**Hand-over after the dealer visit: folding camera drone for surveyors**

The customer supplies surveyors and site engineers through trade dealers. They want a folding four-rotor drone with a one-inch camera on a three-axis gimbal and satellite positioning good to a few centimetres (RTK). It flies a grid over a site, and every picture carries its position. They expect to take 4,000 a year. It is trade equipment: they pay for accuracy and reliability, but compare prices with other drones, so upper-middle.

What they need:

- Ready to fly, no more than 1.4 kg. It must also lift 0.76 kg of accessories strapped on top.
- Folded, with the positioning unit on, it fits a case bay of 260 x 160 x 160 mm.
- 35 minutes of hover without accessories.
- The camera looks from straight down to 30° above the horizon, and stays level in banks up to 40°.
- It lands on flat ground with the camera pointing down, and nothing but its feet touches.
- It sees obstacles ahead, behind, to both sides, above and below.
- Dry weather, -10 to 40 °C.
- The battery stays under 100 Wh, for airline cabins, and charges on the dealers' 11.55 V three-cell chargers.
- Battery, propellers and positioning unit come off by hand in the field; the unit is shared between aircraft. A propeller must not lock onto a rotor that turns the other way.
- Pictures come off on a microSD card.

We have our own assembly hall, electronics line, machining and sheet-metal shop, printers and paint booth. Regular suppliers cover composites, extrusions, castings, forgings, plastics and rubber moulding, turned parts, springs, wire forms, sintered parts, thermoforming, plating and anodising.

The designer's answer:

## What a survey flight asks

I plan for 1,237 g at take-off, so hover needs 12.1 N. With 0.76 kg on the roof it is 2.0 kg: 19.6 N, or 4.9 N per rotor. Each rotor is sized for 7.5 N at 9,000 rpm, which leaves 30 / 19.6 = 1.5 times the weight for control at full load.

Three cells of 3.85 V and 7.1 Ah give 11.55 V and 82 Wh, inside the cabin limit. The cells alone weigh 3 x 106 = 318 g. For 35 minutes the whole aircraft may draw 82 / 0.58 ≈ 140 W. That empties the pack and leaves nothing for landing, so the cells must grow to 8.6 Ah: 3 x 3.85 x 8.6 = 99 Wh, with about 67 g more. At 81.5 x 8.6 / 7.1 = 99 mm they are 17 mm longer, so pack and body must grow at the tail, and the front arms must fold wide enough to clear it.

## Large propellers in a small case

| Choice | Taken | Alternative | Why the alternative loses |
|---|---|---|---|
| Propeller | 9 inch (229 mm) | 7 inch (178 mm) | Of 140 W, about 128 W turns the rotors. That grows by 229/178 to 165 W, and hover falls to 82 / (165 + 12) h = 28 min |
| Blades | Two, each folding on a pin | Rigid propeller laid along the arm | It reaches 114 mm past the folded motor: 127 + 86 + 114 = 327 mm long |
| Arms | Front pair high, rear pair low | All on one level | Folded arms overlap along the flank, so they must lie side by side; another 28 mm motor each side gives about 200 mm width |
| Positioning dome | On the nose | On the roof | The 51 mm dome finds only 40 mm ahead of the upward cameras and 38 mm between them |

The front hubs sit 39 mm above the rear ones. Front arms fold back and rear arms fold forward, rear first, so that the long front legs can pass. Folded, the aircraft is about 228 x 145 x 143 mm; the stowed blades set the width.

## Lift from the rotors

In hover the ideal power is 12.1^1.5 / √(2 x 1.225 x 0.164) = 66 W, about half of what the rotors may draw.

I take the propeller as 60% efficient. At 2 kg each rotor then needs 57 W at 7,300 rpm, or 0.075 N m. The 2208 outrunner is rated at exactly 0.075 N m, so there is no continuous margin at full load. Full thrust needs about 0.115 N m against a 0.14 N m peak. At 900 rpm/V the motor runs at 10,400 rpm unloaded, above the 9,000 needed, but at 9,000 / 900 = 10 V, or 3.3 V a cell, this margin is gone, so a low pack can't give full thrust. Wind or a climb can thus overheat a loaded aircraft's motors, and one that fails brings it down. Larger motors must give the usual thrust of twice the loaded weight, down to the lowest pack voltage; they cost grams and draw about 90 A at full thrust, and more from a low pack, so the pack's fuses and contacts, now good for 60 A, the motor leads, the motor controller, the hinges and the blade's neck have to be worked out for them. The cells' maker must confirm the current too: 90 / 8.6 = 10.5 A for each Ah is much for such light cells.

Two 3 mm flanged bearings carry each shaft. The propeller is pressed down against a spring and twisted under two hooks. Hubs come in two hands, and heels on each hub land on the hooks of the wrong mount.

## Arms that stay open

The motor's peak reaction (0.14 N m) and the sideways part of the canted thrust (up to 0.04 N m) try to turn an arm about its hinge. A spring squeezed to about 75 N presses a follower on 50° ramps at a mean radius of 4.45 mm: 75 x tan 50° x 4.45 ≈ 0.4 N m before friction, in both end positions. A clip on the pin takes the spring's force, so the shells carry none of it.

Thrust also bends the hinge: 7.5 N x 140 mm = 1.05 N m. The hub runs on a 12.6 mm rim below and on a sleeve round the pin above, about 10 mm apart, so each carries some 105 N.

Landing is harder. A front foot stands 134 mm from a pin whose supports are about 16 mm apart, so the pin's top is pushed with over eight times the leg's load. A ribbed 2 mm plate holds it and bears inward on a rib of the nose.

## A level camera

The camera weighs about 65 g. Turning it at 5,000°/s² takes about 1.2 mN m, and a 2 mm imbalance adds 1.3.

| Axis | Needed, mN m | Motor, continuous | Travel |
|---|---|---|---|
| Pitch | 2.5 | 10 | 135° down, 45° up |
| Roll, with yoke | about 4 | 10 | 45° each way |
| Yaw | about 4 | 20 | 100° each way |

Direct-drive motors with hollow shafts need no reducer. Four silicone dampers separate the gimbal from the airframe. With the lens straight down, its ring clears the ground by 38 - 20.3 = 17.7 mm.

## Position, sight and heat

At 10 m/s, 1 ms of timing error is 10 mm on the ground, so the camera's exposure signal goes to a timer of the flight controller and on to the receiver's event input. The compass sits in the roof's tail, away from the pack's terminals.

Twelve small cameras make six pairs, one pair for each direction.

The vision processor gives off 5 W. It lies under a die-cast frame with eight fins, fed by a 25 mm fan. I estimate 79 °C at the processor on a 40 °C day.

## Pieces and processes

At 4,000 a year, moulds and casting dies pay for the shaped pieces. Flat pieces are laser-cut and most small round ones turned, without dies.

| Pieces | Material | Process and what it asks |
|---|---|---|
| Body, belly, nose, legs, latches, yoke covers | PC-ABS | Injection moulded; mostly 1.4 mm shell walls, draft, slides for side openings |
| Battery case, lid, tray, tab holder | PC-ABS V0 | Injection moulded; flame retardant beside the cells |
| Dome, saddle, fascia, vent, lamp lenses | PC | Injection moulded |
| Arms, strips, pivot plates, propellers, mounts, carrier, sensor bracket | PA6-GF30 | Injection moulded; stiff under load |
| Port doors; thumb knobs | TPU; PA6 | Injection moulded |
| Dampers | Silicone | Pressed round a pin |
| Inner frame, motor bases, yaw arm, yoke, camera housing and back | Aluminium A380 | Die-cast; bearing seats reamed, threads cut |
| Motor caps, gimbal cap, trunnion, lens ring, bezels | Aluminium 6061-T6 | Turned |
| Motor shafts; blade pins | Stainless 420; 304 | Turned, hardened, ground; headed |
| Hinge cams and followers | 42CrMo4 | Metal injection moulded, hardened |
| Springs | Spring steel | Coiled |
| Damper tabs, connector plate; heat spreader | Stainless 304; aluminium 5052 | Laser-cut; tabs bent |
| Circuit boards | FR4 | Placed and reflowed |

Rotor stators and magnet cans, gimbal motors, bearings, cells, lens module, small cameras, fan, antennas and screws are bought.

## Leads, assembly and field service

Each arm carries three motor leads and two lamp wires past its hinge; the front arms add an antenna lead. Rear leads pay out from a loop. Front leads slide along a guide that keeps them out of the arm's stop. Gimbal cables pass through 4.2 mm shaft bores before the covers are bonded.

Motors, arms, gimbal, dome and battery are built aside. The front arms go into the nose, then the frame with its fan and motor controller goes in from below, then the rear arms. The frame's narrow waist lets an iron reach the motor and lamp leads of all four arms. The main board follows, with its plugs on the belly side, and the belly closes it.

In the field the battery slides out after its two latches are squeezed, two thumb screws free the dome, and the propellers twist off.

## Verdict on the brief

| Target | Verdict |
|---|---|
| 1.4 kg | Met as drawn: 1,237 g; with the larger cells 1,304 g, which leaves 96 g for the larger motors, the longer tail and stronger contacts, all still to be weighed |
| 0.76 kg accessories | Not met yet: thrust is 1.5 times weight, with no continuous motor margin; the larger motors and all that feeds them have to be worked out, then tested with the load |
| 260 x 160 x 160 mm folded | Met as drawn: about 228 x 145 x 143 mm; to be checked again with the longer tail, the larger motors and the wider fold, for which the case leaves 7 mm on each side |
| 35 min hover | Not met yet: 82 Wh / 140 W = 35 min, down to an empty pack; the larger cells give 99 / (128 x 1.054^1.5 + 12) h = 39 min, less what the motors' weight takes; all 96 g would leave 99 / (128 x 1.132^1.5 + 12) h = 36 min and hardly anything for landing, so they must stay well below that, and a hover flight must confirm the 128 W, which asks 66 / 0.6 / 128 = 86% of motors and controller together; the 12 W is too low, since processor, radio, fan and cameras alone are rated at 5 + 2 + 0.5 + 1.5 + 12 x 0.33 = 13 W, so both must be worked out again before the motors are chosen |
| Camera tilt; 40° bank | Met in hover: 90° down and 45° up, so 30° above the horizon holds until the nose drops by 15°; roll 45° each way. By then the picture's top edge, at 45 + 22 = 67°, catches the chin, at 59° from the lens, so for forward flight the chin must be cut back |
| Landing on its feet | Met: 17.7 mm under the lens |
| Sight in six directions | Met without accessories, not yet with them: on the roof they can cover the upward pair, so they need a carrying plate that leaves its view free; with only 40 mm of roof ahead of the pair it must reach over the top vent and the nose, so view, cooling and balance are to be tested with it |
| Position to a few centimetres | To be tested, with the grid flight and the position in every picture, whose software isn't shown here |
| -10 to 40 °C | To be tested, processor first |
| Under 100 Wh, 11.55 V | Energy met: 82 Wh now and 99 Wh with the larger cells, three of them. Charging not yet: a lead in the box, with a blade header like the aircraft's, is to join the dealers' chargers to the pack; the dealers must say whether these need the cell taps, which end on the battery board |
| Changes by hand, no wrong propeller | Met |
| microSD | Not shown yet: the side door and the room behind it are drawn, the slot isn't; its place must let fingers reach the card |
| Upper-middle price | Not costed |

Some weak spots stay open. The vents and motors are unsealed, so rain and dust get in; the brief asks only for dry weather, but site dust calls for a mesh on the intake. The blade's neck is estimated at 39 MPa at full thrust, and the pivot plate's pin hole at about 75 MPa per 100 N on a front leg; both need load tests, and the load of a hard landing has to be worked out first.

The model that follows still has the small cells and motors and the uncut chin, and no card slot, carrying plate or charging lead. Cells, motors, chin, card slot and charging lead hold up its release; the plate must be ready before anything is strapped on the roof.

design.py (build123d, millimetres) builds the pieces and their assembly, and ends with product, the parts list, where each made piece names the folder of its shop programs. Its other words: bodies: what moves as one, the first standing still; joins: how the copies of a body hold; joints: a tree, each at 0 in the pose drawn; after: joints that move first; stops: copies that meet at the end of a range; followers: pushed along until they touch; springs: their two ends; cables: drawn only; order: each copy with the way it comes from, and how far; show: about six seconds of the product at work; comes_out: pulls right out; yearly: how many are made in a year; spec: the ratings, loads, sizes and flows of such a product; drives: what moves each axis; tools: tool points with their payload; balances: it walks, flies, swims or balances. Part 1 of 4:

FILE: design.py
"""Folding RTK survey quadcopter with a one-inch camera on a three-axis gimbal. The nose points to -y; +x is the aircraft's left."""
import math
from bisect import bisect
from functools import cache
from itertools import accumulate
from typing import NamedTuple

from build123d import *


CUT, KEEP = Mode.SUBTRACT, Mode.INTERSECT
SIDES = (1, -1)

# ---- Mouldings in general
WALL, DRAFT = 1.4, 1.0
BOSS, PILOT, CLEAR, WELL = 4.6, 1.7, 2.5, 4.6  # for 2.2 thread-forming screws

# ---- Body and belly: rows of height, half width, tail, corner radius
BELLY_SEAM, HULL_FRONT = 39, -70
HULL = ((39, 28.5, 83, 14), (55, 28.2, 82.3, 14), (75, 27.8, 80.5, 14), (88, 27.4, 78.6, 14), (96, 26.5, 76.8, 13.5), (101.5, 24.3, 75, 13), (105, 20.5, 73, 12), (107, 15, 70.8, 10), (107.6, 10, 69, 8))
BELLY = ((39, 28.5, 83, 14), (35, 27.7, 82.3, 13.7), (31, 25, 80.3, 12.5), (27.7, 20, 76.5, 10), (26, 13, 71, 7))
KEEL = BELLY[-1][0]
EAR = (43.3, 41, 81.5, 14)  # half width, front, back, corner radius
EAR_TOP = ((39, 0), (45, 0.3), (48.2, 1.7), (50.3, 5), (51.2, 9))  # height, inset
EAR_BOTTOM = ((39, 0), (32, 0.3), (29, 1.6), (27.2, 4.3), (26.6, 7.5))
EAR_CAP = ((49, 0), (51, 1), (52.4, 2.8), (53, 5.2))
SPINE = ((105, 0), (107.4, 1.2), (108.5, 2.7), (109, 4.4))
CHEEK, BULKHEAD, DECK_END, DECK, SHOULDER = -55, -47.4, -34, 64, 84.1
ROOF_FRONT, VENT_FRONT, VENT_FOOT, VENT_LIP = -17.5, -19.3, 96, (2, 1.25)  # lip: long, thick
MOUTH, MOUTH_FOOT, MOUTH_TOP = 64, 55.5, 94.1
POD_Y, POD_Z, POD_X = (21, 59.5), 99.6, 27.6
EAR_BLEND, BELLY_BLEND, SPINE_BLEND, POD_BLEND = 1.2, 2, 3, 2
TOP_EYES, ROOF = (23, 61), SPINE[-1][0]
REAR_EYE, REAR_FACE = (12, 47), 83.6
DOWN_EYES = (12, 58)
EYE_BORE, WINDOW_D, WINDOW_T = 8.4, 10.5, 0.8
GILLS, GILL_PITCH, GILL_FOOT, GILL_TOP, GILL_W = 5, 8.6, (-8.5, 62.5), (-2, 80), 4.6
VENTS, VENT_PITCH, VENT_TOP, VENT_LOW, VENT_W = 3, 8.4, (8, 52), (11.6, 41.8), 3.2
SHORT_VENT = ((-7, 52), (-4.4, 45))
FRONT_BOSS, EAR_BOSS, ROOF_BOSSES = (21, -37), (33.5, 74), (34, 49)
NECK_POST, NECK_POST_TOP, NECK_CAP = (9.4, -43.7), 73, 1.6  # two posts of the body reach up into the nose
LEAD_WAY, FLAT_WAY = (14.2, 18.2, -39, -30), (23.8, 25.5, -39.4, -30)  # notches in the deck, open to the rear, for the front arms' leads and the flat cables
STRUT, LEAD_GUIDE, LEAD_RUN = (-41.5, -39.8), (33.1, -43, 76.8), -44.3  # guide: end, face, top; the front arms' leads slide along it as they fold
PLATE_T, PLATE_EDGE, ABUTMENT = 2, 23.4, (-61, -48.5)  # a pivot plate bears inward on a rib over the gimbal's recess
SONAR, SONAR_D, LANDING_LAMP = (11.8, -29.5), 11, -14.5
DOOR = (-24, -5, 29.2)  # front, back, sill
DOOR_LAP, DOOR_SKIN, DOOR_FOOT, DOOR_GRIP, NAIL_NOTCH = 1.4, 0.6, 23.3, 0.15, (7, 1.6)  # the door's ends lie in rebates
TETHER, TETHER_EYE, DOOR_TRAVEL = (-21, 2.2, 0.8, 3.4), (20.5, 22), 12  # place, width, thickness, barb
COVER_LINE, COVER_LIP = ((-30, -45), (0, -31.6, 45), (30, -45)), -57
COVER_SLOTS, COVER_PITCH, COVER_SLOT = 14, 3, (1.5, -54.6, -47.6)

# ---- Nose: rows of y, half width, crown or chin, fullness
NOSE_SEAM = 78.5
NOSE_TOP = ((-127, 4, 81.5, 2.2), (-126, 10.5, 84, 2.3), (-124, 17.5, 86.5, 2.5), (-120, 27.5, 89.3, 2.6), (-116, 35, 91.2, 2.6), (-112, 38.4, 92.6, 2.5), (-104, 40.8, 94.6, 2.4),
            (-90, 42.7, 97, 2.2), (-72, 43.5, 99.2, 2.1), (-54, 43.2, 101, 2.1), (-36, 37.5, 102.4, 2.4), (-15, 28.6, 103.4, 3))
NOSE_CHIN = ((-127, 4, 75.5, 2.2), (-126, 10.5, 72.3, 2.4), (-124, 17.5, 69.2, 2.7), (-120, 27.5, 66.2, 3), (-116, 35, 64.9, 3.3), (-112, 38.4, 64.4, 3.6), (-104, 40.8, 64.3, 4),
             (-90, 42.7, 64.3, 4.4), (-72, 43.5, 64.3, 4.5), (-54, 43.2, 64.3, 4.5), (-36, 42, 64.3, 4.5), (-15, 41, 64.3, 4.5))
WING = ((47, -135), (47, -51.5), (27.7, -30.6, 6), (27.7, -5))
BAY = ((25.6, BULKHEAD, 3), (25.6, -59, 15), (29.5, -72, 20), (29.5, -101, 14), (13, -113.5, 22))
BAY_ROOF = SHOULDER - WALL
NOSE_SCREWS = ((34.5, -68), (34.5, -102.5))
NOSE_WELL, PLATE_EYE, NECK_SEAT = 76.9, 80.5, 66
FASCIA = ((13.2, NOSE_SEAM - 0.4, 4), (23, 70.1, 4), (37.9, 70.1, 7.6), (37.9, 85.5, 7.6))
FRONT_EYE, EYE_FACE, FASCIA_BACK = (30, 77.8), -119.3, -111.6
BEZEL = ((5.3, 0), (6.25, 0), (6.25, 1.4), (6.05, 1.6), (5.5, 1.6), (5.3, 1.4))
BEZEL_SEAT = 1.2

# ---- RTK dome
DOME_Y, DOME_FOOT, DOME_TOP, DOME_D = -90.5, 86, 143, (50.8, 42.4)
DOME_WING, WING_RISE = ((13, -111.4), (36, -88.8, 2.5), (36, -78, 2.5), (17, -69)), 3.6
DOME_BLEND = ((24.1, 101.6), (24.6, 97.9, 3.6), (29.5, 95.4))  # radius and height, where the dome flares into its wings
DOME_VENT = (2.7, 14.8, 108.2, 2.8)  # from, to, height, opening
THUMB, THUMB_PAD, THUMB_SEAT, KNOB = (31.5, -84), 92.6, 95.3, (9, 8.6, 20)  # knob: across, high, flutes
KNOB_FOOT, KNOB_DISH = (7.6, 2.8), (5, 0.8)
KEEPER = (3, 6, 0.5)  # retaining washer of a thumb screw
SADDLE, SADDLE_SCREWS, RTK_BOARD, RTK_SCREWS = 101.2, 20.6, 105, 14.5
PORT_Y, GNSS_BOARD, GNSS_SCREWS, PATCH_Y, GNSS_PLUG = -78, 89, (12.5, -78), -59, -66


# ---- Arms
class Arm(NamedTuple):
    pivot: tuple  # hinge axis
    hub: float  # underside of the hub
    sweep: float  # the open arm's angle from +x
    fold: float
    offset: float  # beam from the hinge axis
    step: tuple  # where the beam starts, on its front and rear faces
    low: tuple  # underside at the root and at the motor
    high: tuple  # top at the root and at the knee
    motor: tuple  # middle of the motor seat
    leg: tuple  # leg across, at top and foot
    stow: tuple


FRONT = Arm((35.5, -54), 70.6, -20, 110.5, -3, (12.5, 19.5), (69, 69.6), (89.3, 88.6), (163.7, -110, 80.6), (13, 9.6), (0, 82, 93))
REAR = Arm((34.5, 57), 31.8, 24, -112, 0, (17, 15.3), (26.5, 22.6), (47.5, 43.6), (158.7, 118, 33.6), (10.6, 8.4), (10, 90, 92))
CORNERS = ((FRONT, 1), (FRONT, -1), (REAR, 1), (REAR, -1))
BEAM, ARM_WALL, NECK_WALL, STRIP, HUB_D, HUB_H, HUB_GAP = 10.6, 1.8, 2.4, 1.3, 16.6, 13.2, 0.3
CANT, SEAT_D, SEAT_H, SEAT_PLATE, LEG_DISC = 4.5, 28.2, 10.8, 2, 1.4
LAMP_PANEL = (18, 8.4, 2.6)
LAMP, LAMP_DROP, LAMP_BOARD = (13, 6.6, 2), 7, (10, 5.4, 0.8, 9.6)  # board: wide, high, thick, from the motor axis
LEAD_HOLE = (-5.2, 6.4)

# ---- Hinge cartridge: a 75 N spring presses a follower on the greased ramps of a fixed cam, which turn the arm against either stop with 0.4 N m;
# 0.7 N m breaks it away. A clip on the cam's pin takes the spring's force, so the shells carry none of it.
PIN_D, CAM_D, CAM_VALLEY, CAM_CREST, RAMP, REST = 4, 11, 0.6, 1.9, 50, 56  # REST: the open arm's angle from the crest
JOURNAL, HUB_SLEEVE, PIN_TOP = 12.6, (5.8, 2.4), HUB_H + 4  # the hub runs on the cam's rim below and on the pin above
TANG, TANG_LEAD = (4.4, JOURNAL, 3), 0.6
FOLLOWER_T, FOLLOWER_WEB, NOSE_R, NOSE_FROM, NOSE_DROP, NOSE_FLOAT, KEY = 1.6, 0.8, 1, 3.6, 0.3, 0.4, (2.4, 6.5)
HUB_ROOF, CLIP_SEAT, SHIM, PIN_GROOVE = 1.1, 0.6, (4.1, 8, 0.2), 3.2  # groove to DIN 6799 3.2
HINGE_SPRING = (1.2, 8.4, 3, 12.7)  # wire, outside, active coils, free
ROOF_TOP = HUB_H - CLIP_SEAT

# ---- Rotor drive: 2208 outrunner, heights from the seat
BOLT_R, BASE_T, BASE_PILOT, BASE_TOP, STATOR_Z, STACK = 8.8, 3, 1.2, 12.9, 5, 8
STANDOFF, LEG_SEAT = (4, 6, 5), -9.6  # across flats, long, stud
STATOR_D, STATOR_BORE, CAN_D, CAN_FOOT = 22, 9.5, 27.4, 0.8
BEARING = (3, 7, 3, 8.1, 0.8, 0.4)  # F683ZZ with extended inner ring: bore, outside, wide, flange, its thickness, extension
BEARING_SEAT, BEARING_LEAD = BEARING[1] - 0.01, 7.3  # N7; the inner rings slide on the shaft
PRELOAD_WASHER, BLADE_WASHER, WAVE_STRIP, WAVE_FREE, WAVE_FITTED = (3.1, 4.9), (3.1, 6), 0.08, 0.5, 0.3  # wave washers are drawn free
SHAFT_D, SHAFT_FOOT, SHAFT_TOP, CLIP_Z = 2.99, -4.2, 27.4, -3  # groove to DIN 6799 2.3
CAP_FOOT, CAP_WEB, CAP_RIM, CAP_TOP, CAP_BORE = 14.4, 14.9, 15.9, 18.5, 2.97
CAP = ((CAP_BORE / 2, CAP_FOOT), (2.1, CAP_FOOT), (2.1, CAP_WEB), (12.7, CAP_WEB), (12.7, CAP_RIM), (13.6, CAP_RIM), (13.6, 16.3), (11.2, CAP_TOP), (CAP_BORE / 2, CAP_TOP))
CAP_SLOTS, CAP_SLOT = 6, (10.8, 3, 14)  # radius, width, angle between its ends
MOUNT_D, MOUNT_TOP, MOUNT_SCREWS, LUG, HOOK, NUB, BAYONET = 20, 20.3, 6.4, (21.15, 22.35, 4, 7.3), (5.55, 7.6, 9.6, 23.45), 0.55, 53
PROP_SPRING, SPRING_SEAT, SPRING_GRIP = (0.5, 6.2, 3, 10), 24.6, (6.12, 0.8)  # the mount grips the end coil
HUB_GUIDE, HEEL = (4.9, 19.6), (6.8, 45, 60)  # heel: reach, and its angles behind each lug

# ---- Propeller, 9 x 3.9 inch. Blade rows: radius, leading edge, trailing edge, rise, drop across the chord, thickness
HUB_PLATE, HUB_FOOT, HUB_DECK, HUB_POST, HUB_TOP, POST = (28, 10), 24.3, 25.9, 28.6, 30.2, (8.4, 9.6, 1)
BLADE_PIN, BLADE_ROOT, BLADE_T, BLADE_SWING = 9, 8.8, 2.6, 95
# The blade arches as high as the nose and the front arm let it when stowed, since its pull then bends the thick neck less: 39 MPa at full thrust, 17 in hover.
BLADE = ((14.4, 3.9, -3.9, 0, 0, 2), (16.4, 4.7, -4.7, -0.1, 0.4, 3.3), (18.5, 5.5, -5.8, 0.4, 2.2, 3.6), (22, 7, -9.6, 1.1, 6.2, 3.2), (26, 8.6, -15.2, 1.3, 10, 2.6), (32, 9.6, -17, 1.3, 11.2, 2.1), (50, 10.5, -14.6, 1.1, 8, 1.7),
         (75, 10.8, -10.4, 1.6, 4.6, 1.5), (100, 10.4, -6.6, 0.3, 2.8, 1.3), (108, 9, -5.4, -0.1, 2.1, 1.2), (112.5, 5.4, -4.8, -0.7, 1.4, 1.1), (114.3, 0.5, -4.4, -1.5, 0.7, 1))
BLADE_Z, BLADE_SPRING = HUB_DECK + BLADE_T / 2, HUB_POST - WAVE_FITTED
ROTOR_ANGLES, ROTOR_HANDS = (70, 126.5, 125, 61), (-1, 1, 1, -1)  # hand 1 turns anticlockwise seen from above
RIVET, TENON, TENON_BORE = (2.95, 5, 0.8, 3.4, 0.3), 2.4, 1.7  # shank, head, its height, rolled rim, its height
RIVET_WASHER = (2.5, 5, 0.3)  # the hollow end is rolled over a steel washer on the pin's shoulder
RIVET_SHOULDER = HUB_FOOT + RIVET[4] + RIVET_WASHER[2]

# ---- Gimbal
YAW_Y, PITCH_Y, LENS_Z = -91, -100, 38
CAMERA = ((10, -17.6, 4), (18.3, -8.8, 4), (18.3, 8.8, 4), (10, 17.6, 4))
CAMERA_FRONT, CAMERA_REAR, CAMERA_BACK, COLLAR, CAMERA_SCREWS = 15.5, -14, 2, (26.4, 24, 3.2), -11.5  # along the lens from the pitch axis
RING = ((13.35, 0), (14.8, 0), (14.8, 4), (14.2, 4.8), (13.35, 4.8))
END_D, END_BORE, END_IN, END_OUT, YOKE_IN, YOKE_BACK, YOKE_H = 20.6, 18.02, 19, 24.7, 27, 30, 13.4
END_CAP = ((0, 0.5), (8.2, 0.5), (8.2, -0.45), (8.97, -0.45), (8.97, 0), (10.2, 0), (10.2, 0.7), (9.5, 1.3), (0, 1.3))
TRUNNION = ((2.45, -1.6), (3.8, -1.6), (4, -1.2), (4, 0), (6, 0), (6, 4.9), (6.7, 4.9), (6.7, 5.4), (2.45, 5.4))
SMALL_MOTOR, YAW_MOTOR, MOTOR_PILOT, MOTOR_SCREWS, STATOR_SCREWS = (17.9, 5, 0.9), (23, 8.7, 0.5), 8, 6.2, 9
STATOR_LUGS, STATOR_LUG, PITCH_PEG = (-90, 35, 145), (9.5, 1.6, 3.7), (1.5, 0.9)  # lug: reach, width, foot
CAMERA_SIDE, PITCH_SEAT, PITCH_BOSS, SHAFT_PROUD = CAMERA[1][0] + 0.05, SMALL_MOTOR[2], 13.2, 0.1  # the pitch motor's pilot bottoms in its seat
SHAFT_BORE, MOTOR_SHAFT, YOKE_GROOVE = 4.2, 5, (0.9, 2.4)  # a plug of 2.9 x 1.4 passes the hollow shafts end on; groove: deep, wide
YAW_PLATE, YAW_ARM_W, YAW_BEVEL = (64.4, 66.4), 16.6, (5.2, 1.2)  # bevel: from the middle, deep
YAW_HAUNCH, YAW_KNEE = ((-85, YAW_PLATE[0]), (-73.6, 62.2, 3)), LENS_Z + 12.5  # the knee lies above the yoke's sweep
CARRIER = YAW_PLATE[1] + YAW_MOTOR[1]
GIMBAL_BOARD = CARRIER + WALL + 1.2
DAMPER_GAP, DAMPER_EYE = BAY_ROOF - CARRIER - WALL, 4
FRONT_DAMPER, REAR_DAMPER = (18.5, -100), (-53.5, 37)
TAB_X, TAB_T, TAB_SCREW, PLATE_SCREW, FOOT = 8.8, 1.2, (13.4, -43.6), (9, -39.8), 30

# ---- Inner frame, boards and battery
FRAME, FRAME_TOP, FIN_TOP, POSTS = 36.3, 37.6, 45.5, ((19, -18), (19, 52))
FINS, FIN_PITCH, FIN_T, FIN_RUN = 8, 3.7, 1.5, (-22, 48)
MAIN_POSTS, REAR_WINDOW = ((3 * FIN_PITCH, 0), (18.5, 64)), (10.5, 52, 72.2)
MAIN_BOARD, MAIN_T, ESC_BOARD, ESC_T, TRAY, TRAY_TOP = 33.6, 1.2, 47, 1.6, 54.4, 55.7
FAN, FAN_Y, FAN_HOLES, FAN_POST, FAN_WING = (25, 6), -44.8, 10, 4.3, (23, -45.6, -44.1, 51.5)  # wing: end, front, back, top
FAN_Z, DUCT, INTAKE = FRAME_TOP + 0.1 + FAN[0] / 2, FAN[0] / 2 + 0.15, (22, 50)  # intake: half width and top of the bulkhead's opening, beside its arch
SPREADER, PROCESSOR, PAD_SQUEEZE = (29.5, 0.5), (0, 35, 15, 1.6), 0.5  # thermal pads are drawn unsqueezed
RADIO, ANTENNA_PLUG, INERTIAL = (0, 35, 16, 2.1), (3.5, 23.4), (-11, 14, 9, 3)  # modules: place, square, high
CHIP_SEAT, WAIST = MAIN_BOARD + MAIN_T + 2.6, (16.8, -13.4, 47)
CAMERA_MODULE = (8, 3, 6, 3.3)  # base square and thick, barrel across and long
SENSOR_DECK, SIDE_CAMERA, REAR_CAMERA, TROUGH = MOUTH_TOP, 16.5, 74.4, (11, -32.5, 0.9)  # trough: half width, front, floor
COMPASS, COMPASS_Y, COMPASS_PINS, COMPASS_PLUG = (22, 7, 0.8), 70.6, (9, 1.5), (-4.2, 0)  # in the roof's tail, 100 mm from the pack's terminals; pins: from the middle, across
PACK_FRONT, PACK_FOOT, PACK_SEAM, PACK_TOP, PACK_W, PACK_WALL = -33, 55.8, 57, 93.8, 25, 1.2
CELL, CELL_FRONT, BMS_BACK, PACK_BULKHEAD = (45.3, 81.5, 10.9), -23, -25.4, 9
CELL_TOP = PACK_SEAM + 3 * CELL[2]  # 2.9 under the ceiling: the cells may swell by 9%
CELL_EDGE, CELL_TAB, TAB_SLOT = 2.5, (9.5, 10, 0.3), (10.6, 1)  # tab: from the middle, wide, thick
TAB_SLOTS, TAP_HOLES = ((-CELL_TAB[0], 7.9), (CELL_TAB[0], 31.6)), ((-12.5, 24.5), (1, 11))  # in the battery board: plus and minus; the first and the second cell's tap
HOLDER, HOLDER_RIB, HOLDER_BARS = (16, 4.1, 33.8), (1.3, 1.3), (12, 22)  # half width, foot, top; a rib's width and height; the ribs that part the tabs of each side
THERMISTOR, THERMISTOR_Y, THERMISTOR_HOLES = (1.8, 5), 12, (-19, 23.5)
BLADES, BLADE_PITCH, SOCKET = 10, 2.5, (13.8, -26.6, 62.3)
LATCH_Z, BUTTON, LATCH_IN, LATCH_OUT, LATCH_TRAVEL, LATCH_HOOK = 77, (66.5, 72.7, 24), 22.2, 30.4, 1.8, (58.8, 62, 12, 26)
LATCH_GUIDE = (63.5, 64.6, 1.2, 5, 14.6)  # the lid's slot, and the latch's stem: thick, high, end
LATCH_SPRING, LATCH_SEAT, POWER_BUTTON, POWER_HOLE = (0.4, 3.4, 8, 16.8), 16.3, 76.2, 11.1
PHASE_X, PHASE_Y, PHASE_PITCH, LAMP_PADS = 20.2, (-1.5, 35.5), 8.4, ((21, 14.4), (21, 19.6))
HEADER_Y, BLADE_SLOT, LINK = -30, (0.9, 2.2), (-6.5, 59.5)
MAIN_PLUGS = {"link": (0, 65.8), "roof": (18.8, 35), "satellite": (18.8, 24), "front": (-18.8, 22), "fan": (-18.6, 4), "rear": (11.7, 65.8), "belly": (0, -26)}  # all face the belly
GIMBAL_PLUGS = {"inlet": (0, 23.6), "camera": (-0.2, 18), "yaw": (-14.6, 3.5), "roll": (-4.5, -13.6), "pitch": (14.6, 3.5)}  # from the yaw axis
PLUG_H, LEAD_SIDE = 1, 24.2


# ---- Sketches and lofted bodies
def eased(rows, count, sizes=3):
    """Rows at even steps on curves that pass through the given ones and never overshoot."""
    steps = [math.dist(a[:sizes], b[:sizes]) for a, b in zip(rows, rows[1:])]
    rates = [[(v - u) / h for u, v in zip(a, b)] for a, b, h in zip(rows, rows[1:], steps)]
    slopes = [rates[0], *([2 * p * q / (p + q) if p * q > 0 else 0 for p, q in zip(a, b)] for a, b in zip(rates, rates[1:])), rates[-1]]
    out = []
    for i in range(count):
        s, k = i * sum(steps) / (count - 1), 0
        while k < len(steps) - 1 and s > steps[k]:
            s, k = s - steps[k], k + 1
        t, h = s / steps[k], steps[k]
        out.append(tuple((1 + 2 * t) * (1 - t) ** 2 * a + t * (1 - t) ** 2 * h * p + t * t * (3 - 2 * t) * b + t * t * (t - 1) * h * q for a, b, p, q in zip(rows[k], rows[k + 1], slopes[k], slopes[k + 1])))
    return out


def lean(length, angle=DRAFT):
    return abs(length) * math.tan(math.radians(angle))


def polar(r, angle):
    return r * math.cos(math.radians(angle)), r * math.sin(math.radians(angle))


def outline(corners, z=0.0, inset=0.0):
    """A polygon of (x, y, corner radius), moved in by inset."""
    points = [Vector(c[0], c[1], z) for c in corners]
    hand = math.copysign(1, sum(a.cross(b).Z for a, b in zip(points, points[1:] + points[:1])))
    arcs, edges = [], []
    for k, corner in enumerate(corners):
        u, v = (points[k] - points[k - 1]).normalized(), (points[(k + 1) % len(points)] - points[k]).normalized()
        turn, left = math.atan2(u.cross(v).Z, u.dot(v)), Vector(0, 0, 1).cross(u + v).normalized()
        tip = points[k] + left * (hand * inset / math.cos(turn / 2))
        r = max(corner[2] - hand * math.copysign(1, turn) * inset, 0.3) if len(corner) > 2 and corner[2] else 0
        run = r * abs(math.tan(turn / 2))
        arcs.append((tip - u * run, tip + left * math.copysign(r / math.cos(turn / 2) - r, turn), tip + v * run, r))
    for (a, m, b, r), after in zip(arcs, arcs[1:] + arcs[:1]):
        edges += [Edge.make_three_point_arc(a, m, b)] if r else []
        edges += [Edge.make_line(b, after[0])] if (after[0] - b).length > 1e-6 else []
    return Wire(edges)


def rect(x0, x1, y0, y1, r=0):
    return [(x0, y0, r), (x1, y0, r), (x1, y1, r), (x0, y1, r)]


def centred(w, h, r=0, x=0, y=0):
    return rect(x - w / 2, x + w / 2, y - h / 2, y + h / 2, r)


def slot(a, b, w):
    """A round-ended slot between the centres a and b."""
    u = (Vector(*b) - Vector(*a)).normalized() * (w / 2)
    v = Vector(-u.Y, u.X)
    return [(p.X, p.Y, w / 2) for p in (Vector(*a) - u - v, Vector(*b) + u - v, Vector(*b) + u + v, Vector(*a) - u + v)]


def both(half):
    return [*half, *((-c[0], *c[1:]) for c in half[::-1] if c[0])]


def handed(corners, side):
    return [(side * c[0], *c[1:]) for c in corners]


def pairs(*spots):
    return [(side * s[0], *s[1:]) for s in spots for side in SIDES]


def prism(corners, z0, z1, draft=0.0, inset=0.0):
    """From z0 to z1; with draft it narrows toward z1."""
    if not draft:
        return Solid.extrude(Face(outline(corners, z0, inset)), (0, 0, z1 - z0))
    return Solid.make_loft([outline(corners, z0, inset), outline(corners, z1, inset + lean(z1 - z0, draft))], ruled=True)


def across(corners, x0, x1, draft=0.0, inset=0.0):
    """A side view (y, z) drawn from x0 to x1."""
    return Plane.YZ * prism(corners, x0, x1, draft, inset)


def along(corners, y0, y1, draft=0.0, inset=0.0):
    """A front view (x, z) drawn from y0 to y1."""
    return Plane.XZ * prism(corners, -y0, -y1, draft, inset)


def block(x0, x1, y0, y1, z0, z1):
    return prism(rect(x0, x1, y0, y1), z0, z1)


def rod(a, b, d, draft=0.0):
    """d across at a; with draft it narrows toward b."""
    a, b = Vector(a), Vector(b)
    at, length = Plane(a, z_dir=b - a), (b - a).length
    return Solid.make_cone(d / 2, d / 2 - lean(length, draft), length, at) if draft else Solid.make_cylinder(d / 2, length, at)


def post(spot, z0, z1, d, draft=0.0):
    return rod((*spot[:2], z0), (*spot[:2], z1), d, draft)


def cored(spot, mouth, end, d):
    """A moulded hole, d across some 3 mm in from its mouth."""
    return post(spot, mouth - math.copysign(0.3, end - mouth), end, d + 0.06, 0.55)


def half_section(profile):
    """A profile of (radius, z, corner radius) to revolve about z."""
    return Plane.XZ * Face(outline(profile))


def sector(r0, r1, z0, z1, start, end):
    return Solid.revolve(half_section(rect(r0, r1, z0, z1)), end - start, Axis.Z).rotate(Axis.Z, start)


def walled(rows, count, wall, past):
    """Rows of (height, half width, ...) at even steps, moved in by wall; the first reaches past the rim."""
    rows = eased(rows, count, 2)
    way, out = math.copysign(1, rows[-1][0] - rows[0][0]), []
    for k, row in enumerate(rows):
        a, b = rows[max(k - 1, 0)], rows[min(k + 1, count - 1)]
        run = math.hypot(b[0] - a[0], b[1] - a[1])
        inward, down = wall * abs(b[0] - a[0]) / run, wall * abs(b[1] - a[1]) / run
        out.append((row[0] - way * (past if k == 0 else wall if k == count - 1 else down), row[1] - inward, *(v - inward for v in row[2:])))
    return out


@cache
def hull(rows, wall=0.0):
    """The body above the seam or the belly below it; with wall, the room inside."""
    levels = walled(rows, 18 if rows is HULL else 9, wall, 0.5 * bool(wall))
    return Solid.make_loft([outline([(-w, HULL_FRONT - wall), (w, HULL_FRONT - wall), (w, y, r), (-w, y, r)], z) for z, w, y, r in levels])


def pillow(plan, rows, wall=0.0, past=0.7):
    return Solid.make_loft([outline(plan, z, -out) for z, out in walled([(z, -inset) for z, inset in rows], 8, wall, past * bool(wall))])


def ears(rows, wall=0.0):
    return pillow(rect(-EAR[0], EAR[0], *EAR[1:]), rows, wall)


def spine(wall=0.0):
    return pillow(rect(-12, 12, 9, 71, 9), SPINE, wall)


def arch(y, half, high, n, base):
    """Half a superellipse across the nose, leaning in from the seam for draft."""
    slope = min(0.025 * abs(high), 0.5 * half)
    turns = [k * math.pi / 400 for k in range(401)]
    rise = [abs(math.sin(t)) ** (2 / n) if 0 < k < 400 else 0 for k, t in enumerate(turns)]
    fine = [Vector((half - slope * r) * math.copysign(abs(math.cos(t)) ** (2 / n), math.cos(t)), y, base + high * r) for t, r in zip(turns, rise)]
    run = [0, *accumulate((b - a).length for a, b in zip(fine, fine[1:]))]
    spots = [(bisect(run, s := run[-1] * k / 16) - 1, s) for k in range(1, 16)]
    points = [fine[0], *(fine[i] + (fine[i + 1] - fine[i]) * ((s - run[i]) / (run[i + 1] - run[i])) for i, s in spots), fine[-1]]
    ways = [Vector(-3 * slope, 0, way * high).normalized() * (run[-1] / 16) for way in (1, -1)]
    return Wire([Edge.make_spline(points, ways, parameters=list(range(17)), scale=False), Edge.make_line(fine[-1], fine[0])])


@cache
def nose(rows, wall=0.0):
    """The nose above or below its seam; with wall, the room inside."""
    way, fine, sections = math.copysign(1, rows[0][2] - NOSE_SEAM), eased(rows, 200, 2), []
    for k in [round(i * 199 / 23) for i in range(24)]:
        a, (y, w, z, n), b = fine[max(k - 1, 0)], fine[k], fine[min(k + 1, 199)]
        run = math.dist(a[:2], b[:2])
        y, w = y + wall * (b[1] - a[1]) / run + wall * (k == 199), w - wall * (b[0] - a[0]) / run
        i = min(max(bisect([r[0] for r in fine], y), 1), 199)
        slope = (fine[i][2] - fine[i - 1][2]) / (fine[i][0] - fine[i - 1][0])
        z = fine[i][2] + slope * (y - fine[i][0]) - way * wall * math.hypot(1, slope)
        base = NOSE_SEAM - way * 0.3 * wall
        sections.append(arch(y, w, z - base, n, base))
    return Solid.make_loft(sections)


def wing_plan(way, wall=0.0):
    """The plan of the nose's shoulders, with draft up or down from the seam."""
    return prism(both(WING), NOSE_SEAM - way, NOSE_SEAM + way * 30, 0.6, wall)


def bay(wall=0.0):
    """The gimbal's recess under the nose; with wall, its outside."""
    return prism(both(BAY), 60, BAY_ROOF + wall, 1, -wall - 0.08)


def fascia_plan(gap=0.0):
    return along(both(FASCIA), FASCIA_BACK + gap, -132, 0.5, -gap)


def dome_body(wall=0.0):
    (foot, top), r = DOME_D, 3.2 - wall
    cone = Solid.revolve(half_section([(0, DOME_FOOT - wall), (foot / 2 - wall, DOME_FOOT - wall), (top / 2 - wall, DOME_TOP - wall, r), (0, DOME_TOP - wall)]), 360, Axis.Z)
    hump = prism(rect(-20.4, 20.4, -88, -64.6, 5.5), DOME_FOOT + 1 - wall, 115 - wall, 2.5, wall)
    return (Pos(0, DOME_Y) * Rot(0, 0, 90) * cone) + hump


# ---- Places
def heading(arm, side):
    return arm.sweep if side > 0 else 180 - arm.sweep


def arm_at(arm, side=1, folded=False):
    return Pos(side * arm.pivot[0], arm.pivot[1]) * Rot(0, 0, heading(arm, side) + side * arm.fold * folded)


def motor_at(arm, side=1, turn=None):
    return Pos(side * arm.motor[0], *arm.motor[1:]) * Rot(0, side * CANT, 0) * Rot(0, 0, heading(arm, side) if turn is None else turn)


def seat_at(arm):
    """The motor's place on the left arm, in the arm's own coordinates."""
    return arm_at(arm).inverse() * motor_at(arm)


def spot_on(place, *point):
    return tuple((place * Pos(*point)).position)


def seat_middle(arm):
    return spot_on(seat_at(arm), 0, 0, -SEAT_H / 2)


def lamp_at(arm):
    return Pos(*seat_middle(arm)[:2], arm.motor[2] - LAMP_DROP)


def follower_z(arm):
    """Underside of the follower, whose two noses rest on the ramps, clear of the valley."""
    return arm.hub - HUB_GAP + CAM_VALLEY + NOSE_FLOAT + NOSE_R + NOSE_DROP


def follower_turn(arm):
    return -math.copysign(REST, arm.fold) - arm.sweep


def hinge_spring_length(arm):
    return arm.hub + ROOF_TOP - HUB_ROOF - follower_z(arm) - FOLLOWER_WEB


def neck_plan(arm):
    """The arm's root between hub and beam; the front arm's flares out to its hub."""
    y0, y1 = arm.offset - BEAM / 2 + 0.15, arm.offset + BEAM / 2 - 0.15
    return [(0, y0), (22, y0), (22, y1), (19, y1), (2.4, 7.6), (0, 7.6)] if arm.offset else rect(0, 22, y0, y1)


def stop_post():
    """The post that the folded front arm meets; it also carries the pivot plate."""
    a, b = Vector(neck_plan(FRONT)[3]), Vector(neck_plan(FRONT)[4])
    u = (a - b).normalized()
    return spot_on(arm_at(FRONT, 1, True), *(a - u * 5.3 + Vector(-u.Y, u.X) * (BOSS / 2 + 0.1)))[:2]


def swing_room(arm, side, draft=0.0):
    """What the root of an arm sweeps; the ends of this slot are the arm's stops."""
    y0, y1 = neck_plan(arm)[0][1] - 0.03, neck_plan(arm)[2][1] + 0.03
    if arm is FRONT:
        corners = [spot_on(arm_at(arm), s, y0)[:2] for s in (-2, 30)] + [(70, -25), (26, -25), (26, -60)]
    else:
        corners = [spot_on(arm_at(arm), s, y1)[:2] for s in (2, 30)] + [(70, 30)] + [spot_on(arm_at(arm, 1, True), s, y0)[:2] for s in (30, 2)]
    return prism(handed(corners, side), arm.hub + HUB_H + HUB_GAP, arm.hub - HUB_GAP, draft, -lean(HUB_H, draft))


def tang_socket(arm, side):
    return prism(centred(TANG[0] + 0.1, TANG[1] + 0.1, 0.8, side * arm.pivot[0], arm.pivot[1]), arm.hub - HUB_GAP - TANG[2] - 0.1, arm.hub)


def tang_boss(arm, side, foot):
    return prism(centred(10, TANG[1] + 3.6, 4, side * arm.pivot[0], arm.pivot[1]), foot, arm.hub - HUB_GAP, 1)


def facing(point, way):
    """A place whose z points along way."""
    return Plane(point, z_dir=way).location


# ---- Body shells
def eye_seats(point, way, depth):
    """The seat of a vision camera's window, and the opening behind it."""
    point, way = Vector(point), Vector(way)
    return [rod(point + way * 2, point - way * WINDOW_T, WINDOW_D + 0.1), rod(point, point - way * depth, EYE_BORE, 1)]


def body_front():
    """The stepped front of the body, where nose and top vent sit."""
    return across([(-80, 30), (CHEEK - 0.6, 30), (CHEEK + 1.4, DECK), (DECK_END - 0.05, DECK), (DECK_END + 1.1, SHOULDER), (VENT_FRONT, SHOULDER), (VENT_FRONT + 0.3, VENT_FOOT), (ROOF_FRONT, VENT_FOOT), (ROOF_FRONT + 0.3, 115), (-80, 115)], -35, 35)


def mouth(end=90):
    return across([(MOUTH, MOUTH_FOOT), (end, MOUTH_FOOT - lean(end - MOUTH, 0.7)), (end, MOUTH_TOP + lean(end - MOUTH, 0.7)), (MOUTH, MOUTH_TOP)], -35, 35)


def side_openings(side):
    """Cooling vents, and the seats of the sideways cameras."""
    vents = [slot(*[(y + k * VENT_PITCH, z) for y, z in (VENT_TOP, VENT_LOW)], VENT_W) for k in range(VENTS)] + [slot(*SHORT_VENT, VENT_W)]
    return [across(shape, side * 26, side * 30) for shape in vents] + [tool for y in POD_Y for tool in eye_seats((side * POD_X, y, POD_Z), (side, 0, 0), 10)]


def rear_openings():
    return [tool for x, z in pairs(REAR_EYE) for tool in eye_seats((x, REAR_FACE, z), (0, 1, 0), 4)]


def intake():
    """The bulkhead's opening: wide and low, with an arch that frees the fan's whole ring."""
    half, top = INTAKE
    r = FAN[0] / 2 - 0.6
    return along(both([(half + 0.5, 30), (half - 0.5, top, 3), (r + 0.2, top, 0.5), (r - 0.1, FAN_Z + r, r - 0.8)]), -50, -44)


def deck_notches(z0, z1):
    return [prism(handed(rect(*way, 0.8), side), z0, z1) for way in (LEAD_WAY, FLAT_WAY) for side in SIDES]


def roots(shell):
    """The edges along which the last feature stands on a shell, without those in the belly's seam."""
    return [edge for edge in shell.edges(Select.NEW) if abs((edge @ 0.5).Z - BELLY_SEAM) > 0.01]


def make_body():
    """Battery tunnel with its roof, sensor pods, gills and vents, the upper hinge ears and the bulkhead behind the gimbal."""
    with BuildPart() as body:
        add(ears(EAR_TOP))
        add([pillow(handed(rect(20, 38.6, 45, 77, 8), side), EAR_CAP) for side in SIDES])
        add(hull(HULL))
        fillet(roots(body), EAR_BLEND)
        add(spine())
        fillet(roots(body), SPINE_BLEND)
        pod = Solid.revolve(half_section([(0, 12), (7.3, 12), (6.4, POD_X, 0.8), (0, POD_X)]), 360, Axis.Z)
        add([facing((0, y, POD_Z), (side, 0, 0)) * pod for side in SIDES for y in POD_Y])
        fillet(roots(body), POD_BLEND)
        add([rod((x, 80, z), (x, REAR_FACE, z), 14.5, 12) for x, z in pairs(REAR_EYE)])
        for room in (hull(HULL, WALL), ears(EAR_TOP, WALL), spine(WALL + 0.4)):
            add(room, mode=CUT)
        inside = hull(HULL, WALL / 2)
        catch = across([(MOUTH - 1.35, PACK_SEAM), (MOUTH + 1, PACK_SEAM), (MOUTH + 1, 101), (MOUTH - 1.8, 101)], -30, 30) & inside
        add([along(handed([(PACK_W + 0.25, 50), (29, 50), (29, 102), (PACK_W - 0.35, 102)], side), 60, 70) & catch for side in SIDES])
        bulkhead = across([(BULKHEAD + 0.25, BELLY_SEAM), (BULKHEAD + 1.45, BELLY_SEAM), (BULKHEAD + 1.7, DECK - 1.2), (DECK_END - 0.1, DECK - 1.2), (DECK_END - 0.1, DECK + 1), (BULKHEAD, DECK + 1)], -29, 29)
        add((bulkhead & inside) - intake())
        duct = [(BULKHEAD + 1.2, FAN_WING[3] + 0.3), (FAN_WING[2] + 0.25, FAN_WING[3] + 0.3), (FAN_WING[2] + 0.45, BELLY_SEAM), (DECK_END - 0.4, BELLY_SEAM), (DECK_END - 0.1, DECK - 1), (BULKHEAD + 1.2, DECK - 1)]
        add([across(duct, side * 10, side * 16) & along(handed([(DUCT + 0.24, BELLY_SEAM), (DUCT + 1.2, BELLY_SEAM), (DUCT + 1.44, DECK), (DUCT, DECK)], side), -50, -30) for side in SIDES])  # the fan's duct
        add([body_front(), mouth()], mode=CUT)
        add([swing_room(REAR, side) for side in SIDES], mode=CUT)
        add([post(p, DECK - 1, FRAME_TOP, BOSS + 0.2, 0.55) for p in pairs(FRONT_BOSS)])
        in_ears = ears(EAR_TOP, WALL / 2) + block(-40, 40, 45, 80, FRAME_TOP, BELLY_SEAM)
        add([post(p, 51, FRAME_TOP, BOSS + 0.4, 0.8) & in_ears for p in pairs(EAR_BOSS)])
        add([post(p, 51, REAR.hub + HUB_H + HUB_GAP, 7.4, 2) & in_ears for p in pairs(REAR.pivot)])
        add([post((0, y), ROOF - 1, SENSOR_DECK + 3.4, BOSS + 0.3, 0.8) for y in ROOF_BOSSES])
        add([post(p, DECK - 0.5, NECK_POST_TOP, BOSS + 0.2, 1) for p in pairs(NECK_POST)])
        add([cored(p, NECK_POST_TOP, DECK + 0.3, PILOT) for p in pairs(NECK_POST)], mode=CUT)
        add([cored(p, *span, PILOT) for p in pairs(FRONT_BOSS) for span in ((FRAME_TOP, 49), (DECK, 53))] + [cored(p, FRAME_TOP, 49, PILOT) for p in pairs(EAR_BOSS)], mode=CUT)
        add([cored((0, y), SENSOR_DECK + 3.4, ROOF - 1.8, PILOT) for y in ROOF_BOSSES] + [cored(p, REAR.hub + HUB_H + HUB_GAP, 50, PIN_D + 0.06) for p in pairs(REAR.pivot)], mode=CUT)
        add(deck_notches(DECK - 1.25, DECK + 1), mode=CUT)
        for side in SIDES:
            add(side_openings(side), mode=CUT)
            gills = [[(GILL_FOOT[0] + by - GILL_W / 2, GILL_FOOT[1], 1), (GILL_FOOT[0] + by + GILL_W / 2, GILL_FOOT[1], 1), (GILL_TOP[0] + by + GILL_W / 2, GILL_TOP[1], 1), (GILL_TOP[0] + by - GILL_W / 2, GILL_TOP[1], 1)]
                     for by in (k * GILL_PITCH - GILL_W / 2 for k in range(GILLS))]
            floor = along(handed([(27.7, 55), (31, 55), (31, 85), (27.1, 85)], side), -30, 50)
            add([across(shape, side * 26, side * 30) & floor for shape in gills], mode=CUT)
        add([tool for y in TOP_EYES for tool in eye_seats((0, y, ROOF), (0, 0, 1), 3)] + rear_openings(), mode=CUT)
    return body.part


def make_top_vent():
    """The dark arch between nose and roof, which lets warm air out; the fan's own air leaves by the side vents. Its lip is bonded on the nose cover."""
    (_, half, crown, fullness), (long, thick) = min(eased(NOSE_TOP, 200, 2), key=lambda row: abs(row[0] - VENT_FRONT + 0.4)), VENT_LIP
    band = lambda root, tip: Solid.make_loft([arch(y, half + by, crown - NOSE_SEAM + by, fullness, NOSE_SEAM) for y, by in ((VENT_FRONT + 0.1, root), (VENT_FRONT - long, tip))], ruled=True)
    with BuildPart() as vent:
        add(along(both([(26.2, VENT_FOOT + 0.1), (23.6, 103, 9), (15.5, 107.4, 16)]), ROOF_FRONT - 0.05, VENT_FRONT))
        add((band(thick + 0.1, thick + 0.05) - band(0.08, 0.12)) & along(rect(-21.5, 21.5, VENT_FOOT, 110), VENT_FRONT + 0.1, VENT_FRONT - long, 2))
        for side in SIDES:
            add([along(handed(slot(a, b, 1.3), side), -16, VENT_FRONT - 0.01) for a, b in (((1.5, 105.5), (6.5, 105.4)), ((9.3, 105.3), (13.6, 104.7)), ((16.3, 104), (19.2, 102.9)))], mode=CUT)
    return vent.part


def cover_zone(gap=0.0):
    return prism([(x, y + gap, *r) for x, y, *r in COVER_LINE] + [(30, -80), (-30, -80)], 20, 45)


def door_zone(side, gap=0.0):
    return across([(DOOR[0] - gap, DOOR[2] - gap, 1.5), (DOOR[1] + gap, DOOR[2] - gap, 1.5), (DOOR[1] + 0.6 + gap, 41), (DOOR[0] - 0.6 - gap, 41)], side * 18, side * 31)


def door_laps(side, gap=0.0):
    return block(side * (DOOR_FOOT - gap), side * 31, DOOR[0] - DOOR_LAP - gap, DOOR[1] + DOOR_LAP + gap, 25, 41)


def belly_bores():
    """For the two ultrasonic transducers and the landing lamp."""
    return [post(p, top, 23, SONAR_D + 0.25, 0.55) for p, top in (*zip(pairs(SONAR), (32, 32)), ((0, LANDING_LAMP), 30))]


def make_belly_cover():
    """Belly with the lower hinge ears, the seats of the downward sensors and the two port openings."""
    with BuildPart() as belly:
        add(hull(BELLY))
        add(ears(EAR_BOTTOM))
        fillet([edge for edge in roots(belly) if (edge @ 0.5).Y < REAR.pivot[1] - 2], BELLY_BLEND)
        add(post((0, LANDING_LAMP), KEEL + 0.5, KEEL - 0.8, 17.5, 50))
        for room in (hull(BELLY, WALL), ears(EAR_BOTTOM, WALL)):
            add(room, mode=CUT)
        add([swing_room(REAR, side) for side in SIDES] + [door_zone(side, 0.1) for side in SIDES], mode=CUT)
        add([door_laps(side, 0.1) - hull(BELLY, DOOR_SKIN) for side in SIDES], mode=CUT)
        inside = hull(BELLY, WALL / 2)
        add([post(p, 24, FRAME, 7.2, 1) & inside for p in pairs(FRONT_BOSS)] + [post(p, 24, 31.5, SONAR_D + 2.8, 1) & inside for p in pairs(SONAR)])
        add([post(p, 27.7, FRAME, 7.1, 1) for p in pairs(EAR_BOSS)] + [tang_boss(REAR, side, 27.7) for side in SIDES])
        add([post((0, y), KEEL + 1, KEEL + 2.2, 12.6, 10) for y in DOWN_EYES] + [post((0, LANDING_LAMP), KEEL + 1, 29.4, SONAR_D + 2.6, 1)])
        add([prism(centred(1.2, 62, 0.5, x, 30), KEEL + 0.8, SPREADER[0], 1) for x in (-11, 11)])
        for side in SIDES:
            add([along(handed([(25.2, 32), (25.7, 32.6), (27.1, 35), (27.6, 38.5), (27, 38.5), (26.95, 41), (25.4, 41)], side), y - 1, y + 1) & prism(centred(60, 1.4, 0, 0, y), 31, 42, 1) for y in (-29.4, -0.4, 36.6)])
        add(cover_zone(0.05), mode=CUT)
        add([post(p, 20, 30.6, WELL, 0.6) for p in pairs(FRONT_BOSS, EAR_BOSS)] + [tang_socket(REAR, side) for side in SIDES], mode=CUT)
        add([cored(p, FRAME, 30, CLEAR) for p in pairs(FRONT_BOSS, EAR_BOSS)] + belly_bores(), mode=CUT)
        add([tool for y in DOWN_EYES for tool in eye_seats((0, y, KEEL), (0, 0, -1), 3)], mode=CUT)
    return belly.part


def cover_front():
    return across([(-90, 20), (COVER_LIP - 0.9, 20), (CHEEK - 0.1, BELLY_SEAM), (CHEEK, 45), (-90, 45)], -35, 35)

def make_slotted_cover():
    """Air intake over the gimbal's plug."""
    with BuildPart() as cover:
        add(hull(BELLY))
        add(hull(BELLY, WALL), mode=CUT)
        add(cover_zone(-0.05), mode=KEEP)
        add(cover_front(), mode=CUT)
        add([post(p, KEEL + 0.8, FOOT - TAB_T, 6.6, 1) for p in pairs(TAB_SCREW)])
        add([post(p, 20, KEEL + 1.6, 4.3) for p in pairs(TAB_SCREW)], mode=CUT)
        add([post(p, 20, 35, 2.3) for p in pairs(TAB_SCREW)], mode=CUT)
        w, front, back = COVER_SLOT
        add([prism(slot((x, front + w / 2), (x, back - w / 2), w), 24, 33) for x in ((k - (COVER_SLOTS - 1) / 2) * COVER_PITCH for k in range(COVER_SLOTS))], mode=CUT)
    return cover.part


def door_pocket(side):
    """Room for the mouth of the socket."""
    return across(centred(10.4, 4, 1.4, sum(DOOR[:2]) / 2, MAIN_BOARD - 1.5), side * 15, side * 22.7)


def tether_plan():
    """Strap with a barb, which is pushed through an eye under the frame."""
    y, wide, _, barb = TETHER
    shoulder = TETHER_EYE[0] - DOOR_TRAVEL
    half = [(27.2, wide / 2), (shoulder, wide / 2), (shoulder, barb / 2), (shoulder - 0.6, barb / 2), (shoulder - 3, 0.6)]
    return [(x, y + v) for x, v in half] + [(x, y - v) for x, v in half[::-1]]


def make_port_door(side=1):
    """Soft door over the USB-C socket or the card slot, with a nail notch and a tether; a tongue at each end draws it into its rebate."""
    middle, strap = sum(DOOR[:2]) / 2, (MAIN_BOARD + MAIN_T + FRAME - TETHER[2]) / 2
    with BuildPart() as door:
        add(hull(BELLY))
        add(door_zone(side) + door_laps(side), mode=KEEP)
        add(hull(BELLY, WALL), mode=CUT)
        add(hull(BELLY, DOOR_SKIN - 0.02) - door_zone(side), mode=CUT)
        add([door_pocket(side), across(centred(NAIL_NOTCH[0], 2 * NAIL_NOTCH[1], 1, middle, BELLY_SEAM), side * 25, side * 30)], mode=CUT)
        for y, way in ((DOOR[0] - 0.3, -1), (DOOR[1] + 0.3, 1)):
            add(prism(handed(rect(24.6, 27.4, y - way * 1.4, y - way * 0.15), side), 35.4, 38))
            add(prism(handed([(27.4, y - way * 0.5), (27.4, y + way * 0.7), (25.7, y + way * 0.7), (24.7, y - way * 0.5)], side), 35.5, 37.9) & hull(BELLY, WALL - DOOR_GRIP))
        add(prism(handed(tether_plan(), side), strap, strap + TETHER[2]))
    return door.part


def nose_back():
    return across([(DECK_END - 0.1, 60), (0, 60), (0, 90), (DECK_END - 0.6, 90)], -50, 50)


def make_lower_nose():
    """Lower nose with the gimbal's recess, the pockets of the front arms and the neck that is screwed to the body."""
    floor = FRONT.hub - HUB_GAP
    with BuildPart() as shell:
        add(nose(NOSE_CHIN) & wing_plan(-1))
        add(prism(rect(-27.3, 27.3, BULKHEAD - 1, -30), 66.5, DECK, 3))
        add(nose(NOSE_CHIN, WALL) & wing_plan(-1, WALL + 0.2), mode=CUT)
        inside = nose(NOSE_CHIN, WALL / 2) + block(-40, 40, -116, -25, NOSE_SEAM - 0.5, 90)
        add([prism(handed(slot((36.5, -64.3), (44, -67), 2.9), side), 62, NOSE_SEAM, 0.55) & inside for side in SIDES])  # buttress in front of the open arm
        add([swing_room(FRONT, side, 0.55) for side in SIDES] + [fascia_plan(0.1)], mode=CUT)
        add(bay(WALL) & inside)
        add([prism(handed(rect(25.5, 27.1, BULKHEAD - 2, -30), side), 65.4, SHOULDER, 0.6) for side in SIDES])
        tops = (PLATE_EYE, NOSE_SEAM)
        add([post(p, 62, top, 7.5, 0.8) & inside for spot, top in zip(NOSE_SCREWS, tops) for p in pairs(spot)] + [tang_boss(FRONT, side, 62) & inside for side in SIDES])
        add([prism(handed(sill, side), 62, floor, 1) & inside for sill in (rect(38.2, 44, -66, -50), rect(34.6, 36.8, -66, -60), slot((32.4, -49), (30, -41), 2.2)) for side in SIDES])  # from the hinge to both stops
        add([post(p, 65.6, SHOULDER, BOSS + 0.2, 0.55) for p in pairs(stop_post())] + [post(p, 65, NECK_SEAT, 5.4) for p in pairs(FRONT_BOSS)])
        add(prism(rect(-26, 26, *STRUT), 65, SHOULDER - 0.2, 0.55))  # strut between the stops of the folded arms
        end, face, top = LEAD_GUIDE
        add([prism(handed([(26, face), (end, face, 0.5), (end, face + 1.05, 0.5), (stop_post()[0] + 1.5, face + 1.05), (stop_post()[0], STRUT[1] - 0.2), (26, STRUT[1] - 0.2)], side), 66.5, top, 0.55) for side in SIDES])  # keeps the leads out of the stop
        add([prism(handed(rect(PLATE_EDGE - 1.35, PLATE_EDGE - 0.05, *ABUTMENT), side), SHOULDER - 0.5, SHOULDER + PLATE_T, 0.55) for side in SIDES])
        add([prism(centred(2 * PLATE_EDGE - 1, 1.1, 0, 0, FRONT.pivot[1] + side * 2.8), SHOULDER - 0.5, SHOULDER + PLATE_T - 0.2, 0.55) for side in SIDES])
        add([prism(handed(rect(26, stop_post()[0], stop_post()[1] - 1.9, stop_post()[1] + 1.9), side), 65.5, SHOULDER - 0.2, 0.55) for side in SIDES])
        add([post(p, SHOULDER - 0.5, GNSS_BOARD, BOSS + 0.2, 1) for p in pairs(GNSS_SCREWS)])
        add([post(p, 65, NECK_POST_TOP + NECK_CAP, 7.6, 0.8) for p in pairs(NECK_POST)])
        add([bay(), nose_back(), *[post(p, DECK - 0.5, NECK_POST_TOP, BOSS + 0.32, 1) for p in pairs(NECK_POST)]], mode=CUT)
        add([post(p, 70, 80, CLEAR) for p in pairs(NECK_POST)], mode=CUT)
        add([across([(BULKHEAD + 1.9, floor, 0.6), (face + 0.1, floor, 0.6), (face + 0.5, 90), (BULKHEAD + 1.5, 90)], side * 25, side * 27.4) for side in SIDES], mode=CUT)
        add(deck_notches(60, 68) + [tang_socket(FRONT, side) for side in SIDES], mode=CUT)
        add([post(p, 60, NOSE_WELL, WELL + 0.2, 0.6) for p in pairs(*NOSE_SCREWS)], mode=CUT)
        add([cored(p, PLATE_EYE, NOSE_WELL - 1, CLEAR) for p in pairs(*NOSE_SCREWS)] + [post(p, 60, 70, CLEAR) for p in pairs(FRONT_BOSS)], mode=CUT)
        add([cored(p, SHOULDER, 74, PILOT) for p in pairs(stop_post())] + [cored(p, GNSS_BOARD, 80, PILOT) for p in pairs(GNSS_SCREWS)]
            + [post(p, 80, 90, DAMPER_EYE) for p in pairs(FRONT_DAMPER)], mode=CUT)
    return shell.part


def port_plan(gap=0.0):
    return centred(9 + 2 * gap, 3.2 + 2 * gap, 1.2 + gap, 0, PORT_Y)


def make_nose_cover():
    """Top of the nose, with the accessory port and the pads for the dome's thumb screws."""
    with BuildPart() as cover:
        add(nose(NOSE_TOP) & wing_plan(1))
        add([post(p, 88, THUMB_PAD, 7.4, 2) for p in pairs(THUMB)])
        add(nose(NOSE_TOP, WALL) & wing_plan(1, WALL), mode=CUT)
        inside = nose(NOSE_TOP, WALL / 2)
        add([prism(handed(rect(40, 44, -69.5, -63, 1), side), 92, NOSE_SEAM, 0.6) & inside for side in SIDES])  # shares the open arm's stop with the lower nose
        add([swing_room(FRONT, side) for side in SIDES], mode=CUT)
        add([fascia_plan(0.1), across([(-50, 70), (0, 70), (0, 110), (VENT_FRONT - 0.45, 110), (VENT_FRONT - 0.05, SHOULDER), (-50, SHOULDER)], -40, 40)], mode=CUT)
        add([post(p, 96, foot, BOSS + 0.5, 0.8) & inside for spot, foot in zip(NOSE_SCREWS, (PLATE_EYE + 1.5, NOSE_SEAM)) for p in pairs(spot)] + [post(p, 96, 86.6, 7, 1) & inside for p in pairs(THUMB)])
        add([post(p, 100, THUMB_PAD, 7.8, 1) for p in pairs(THUMB)] + [prism(port_plan(0.6), 90, 105)], mode=CUT)
        add([cored(p, *span, PILOT) for spot, span in zip(NOSE_SCREWS, ((PLATE_EYE + 1.5, 89), (NOSE_SEAM, 86))) for p in pairs(spot)], mode=CUT)
        add([cored(p, THUMB_PAD, 87.8, 3.96) for p in pairs(THUMB)], mode=CUT)  # holes for M3 heat-set inserts
    return cover.part


def camera_pocket(x, z):
    """Four ribs set a forward camera square."""
    reach = CAMERA_MODULE[0] / 2 + 0.05
    ribs = [along(centred(*size, 0, x + u * (reach + 1.5), z + v * (reach + 1.5)), -120, -105) for size, u, v in (((3, 1.2), 1, 0), ((3, 1.2), -1, 0), ((1.2, 3), 0, 1), ((1.2, 3), 0, -1))]
    return rod((x, FASCIA_BACK + 1, z), (x, FASCIA_BACK - 3.1, z), 12, 1) - ribs


def make_fascia():
    """Dark band across the nose, whose two barrels hold the forward stereo cameras."""
    spots = pairs(FRONT_EYE)
    backing = [rod((x, -130, z), (x, FASCIA_BACK + 1, z), 17.8, 0.6) for x, z in spots]
    with BuildPart() as fascia:
        add([nose(rows) & fascia_plan() for rows in (NOSE_TOP, NOSE_CHIN)])
        for rows in (NOSE_TOP, NOSE_CHIN):
            add(nose(rows, WALL).cut(*backing), mode=CUT)
        add([rod((x, FASCIA_BACK, z), (x, EYE_FACE, z), 15.1, 0.5) for x, z in spots])
        add([rod((x, EYE_FACE - 5, z), (x, EYE_FACE, z), 16.2, 14) for x, z in spots], mode=CUT)
        add([tool for x, z in spots for tool in (rod((x, EYE_FACE - 1, z), (x, EYE_FACE + BEZEL_SEAT, z), 2 * BEZEL[1][0] + 0.1), camera_pocket(x, z))], mode=CUT)
        add([rod((x, -121, z), (x, -110, z), CAMERA_MODULE[2] + 0.3, 0.5) for x, z in spots], mode=CUT)
    return fascia.part


def turned(profile):
    with BuildPart() as piece:
        revolve(half_section(profile), Axis.Z)
    return piece.part


def make_lens_bezel():
    return turned(BEZEL)


def make_pivot_plate(side=1):
    """Ribbed plate over a front hinge: it holds the top of the pin, which a landing pushes inward with eight times the leg's load.."""
    pin, back, front = ((side * x, y) for x, y in (FRONT.pivot, stop_post(), NOSE_SCREWS[0]))
    top = SHOULDER + PLATE_T
    with BuildPart() as plate:
        add(prism(handed([(30, -72, 3.6), (38.4, -72, 3.6), (38.7, -50.5, 5), (31, -36.4, 2.4), (26, -36.4, 2.4), (PLATE_EDGE, -46, 6), (PLATE_EDGE, -63, 4)], side), SHOULDER, top, 1))
        add(post(front, SHOULDER + 0.5, PLATE_EYE, 7.5, 1))
        add(post((pin[0] - side * 0.5, pin[1]), SHOULDER + 1, top + 0.7, 6.4, 2))
        add([prism(handed(slot(a, b, 1.4), side), SHOULDER + 1, top + 0.7, 1) for a, b in (((33, -52.6), (25.2, -49.6)), ((33, -55), (25.2, -58)))])
        add([post(front, 90, PLATE_EYE + 1.5, 5.5, 1), post(pin, 80, 90, PIN_D + 0.06), post(back, 80, 90, CLEAR)], mode=CUT)
        add(post(front, 70, 90, CLEAR), mode=CUT)
    return plate.part
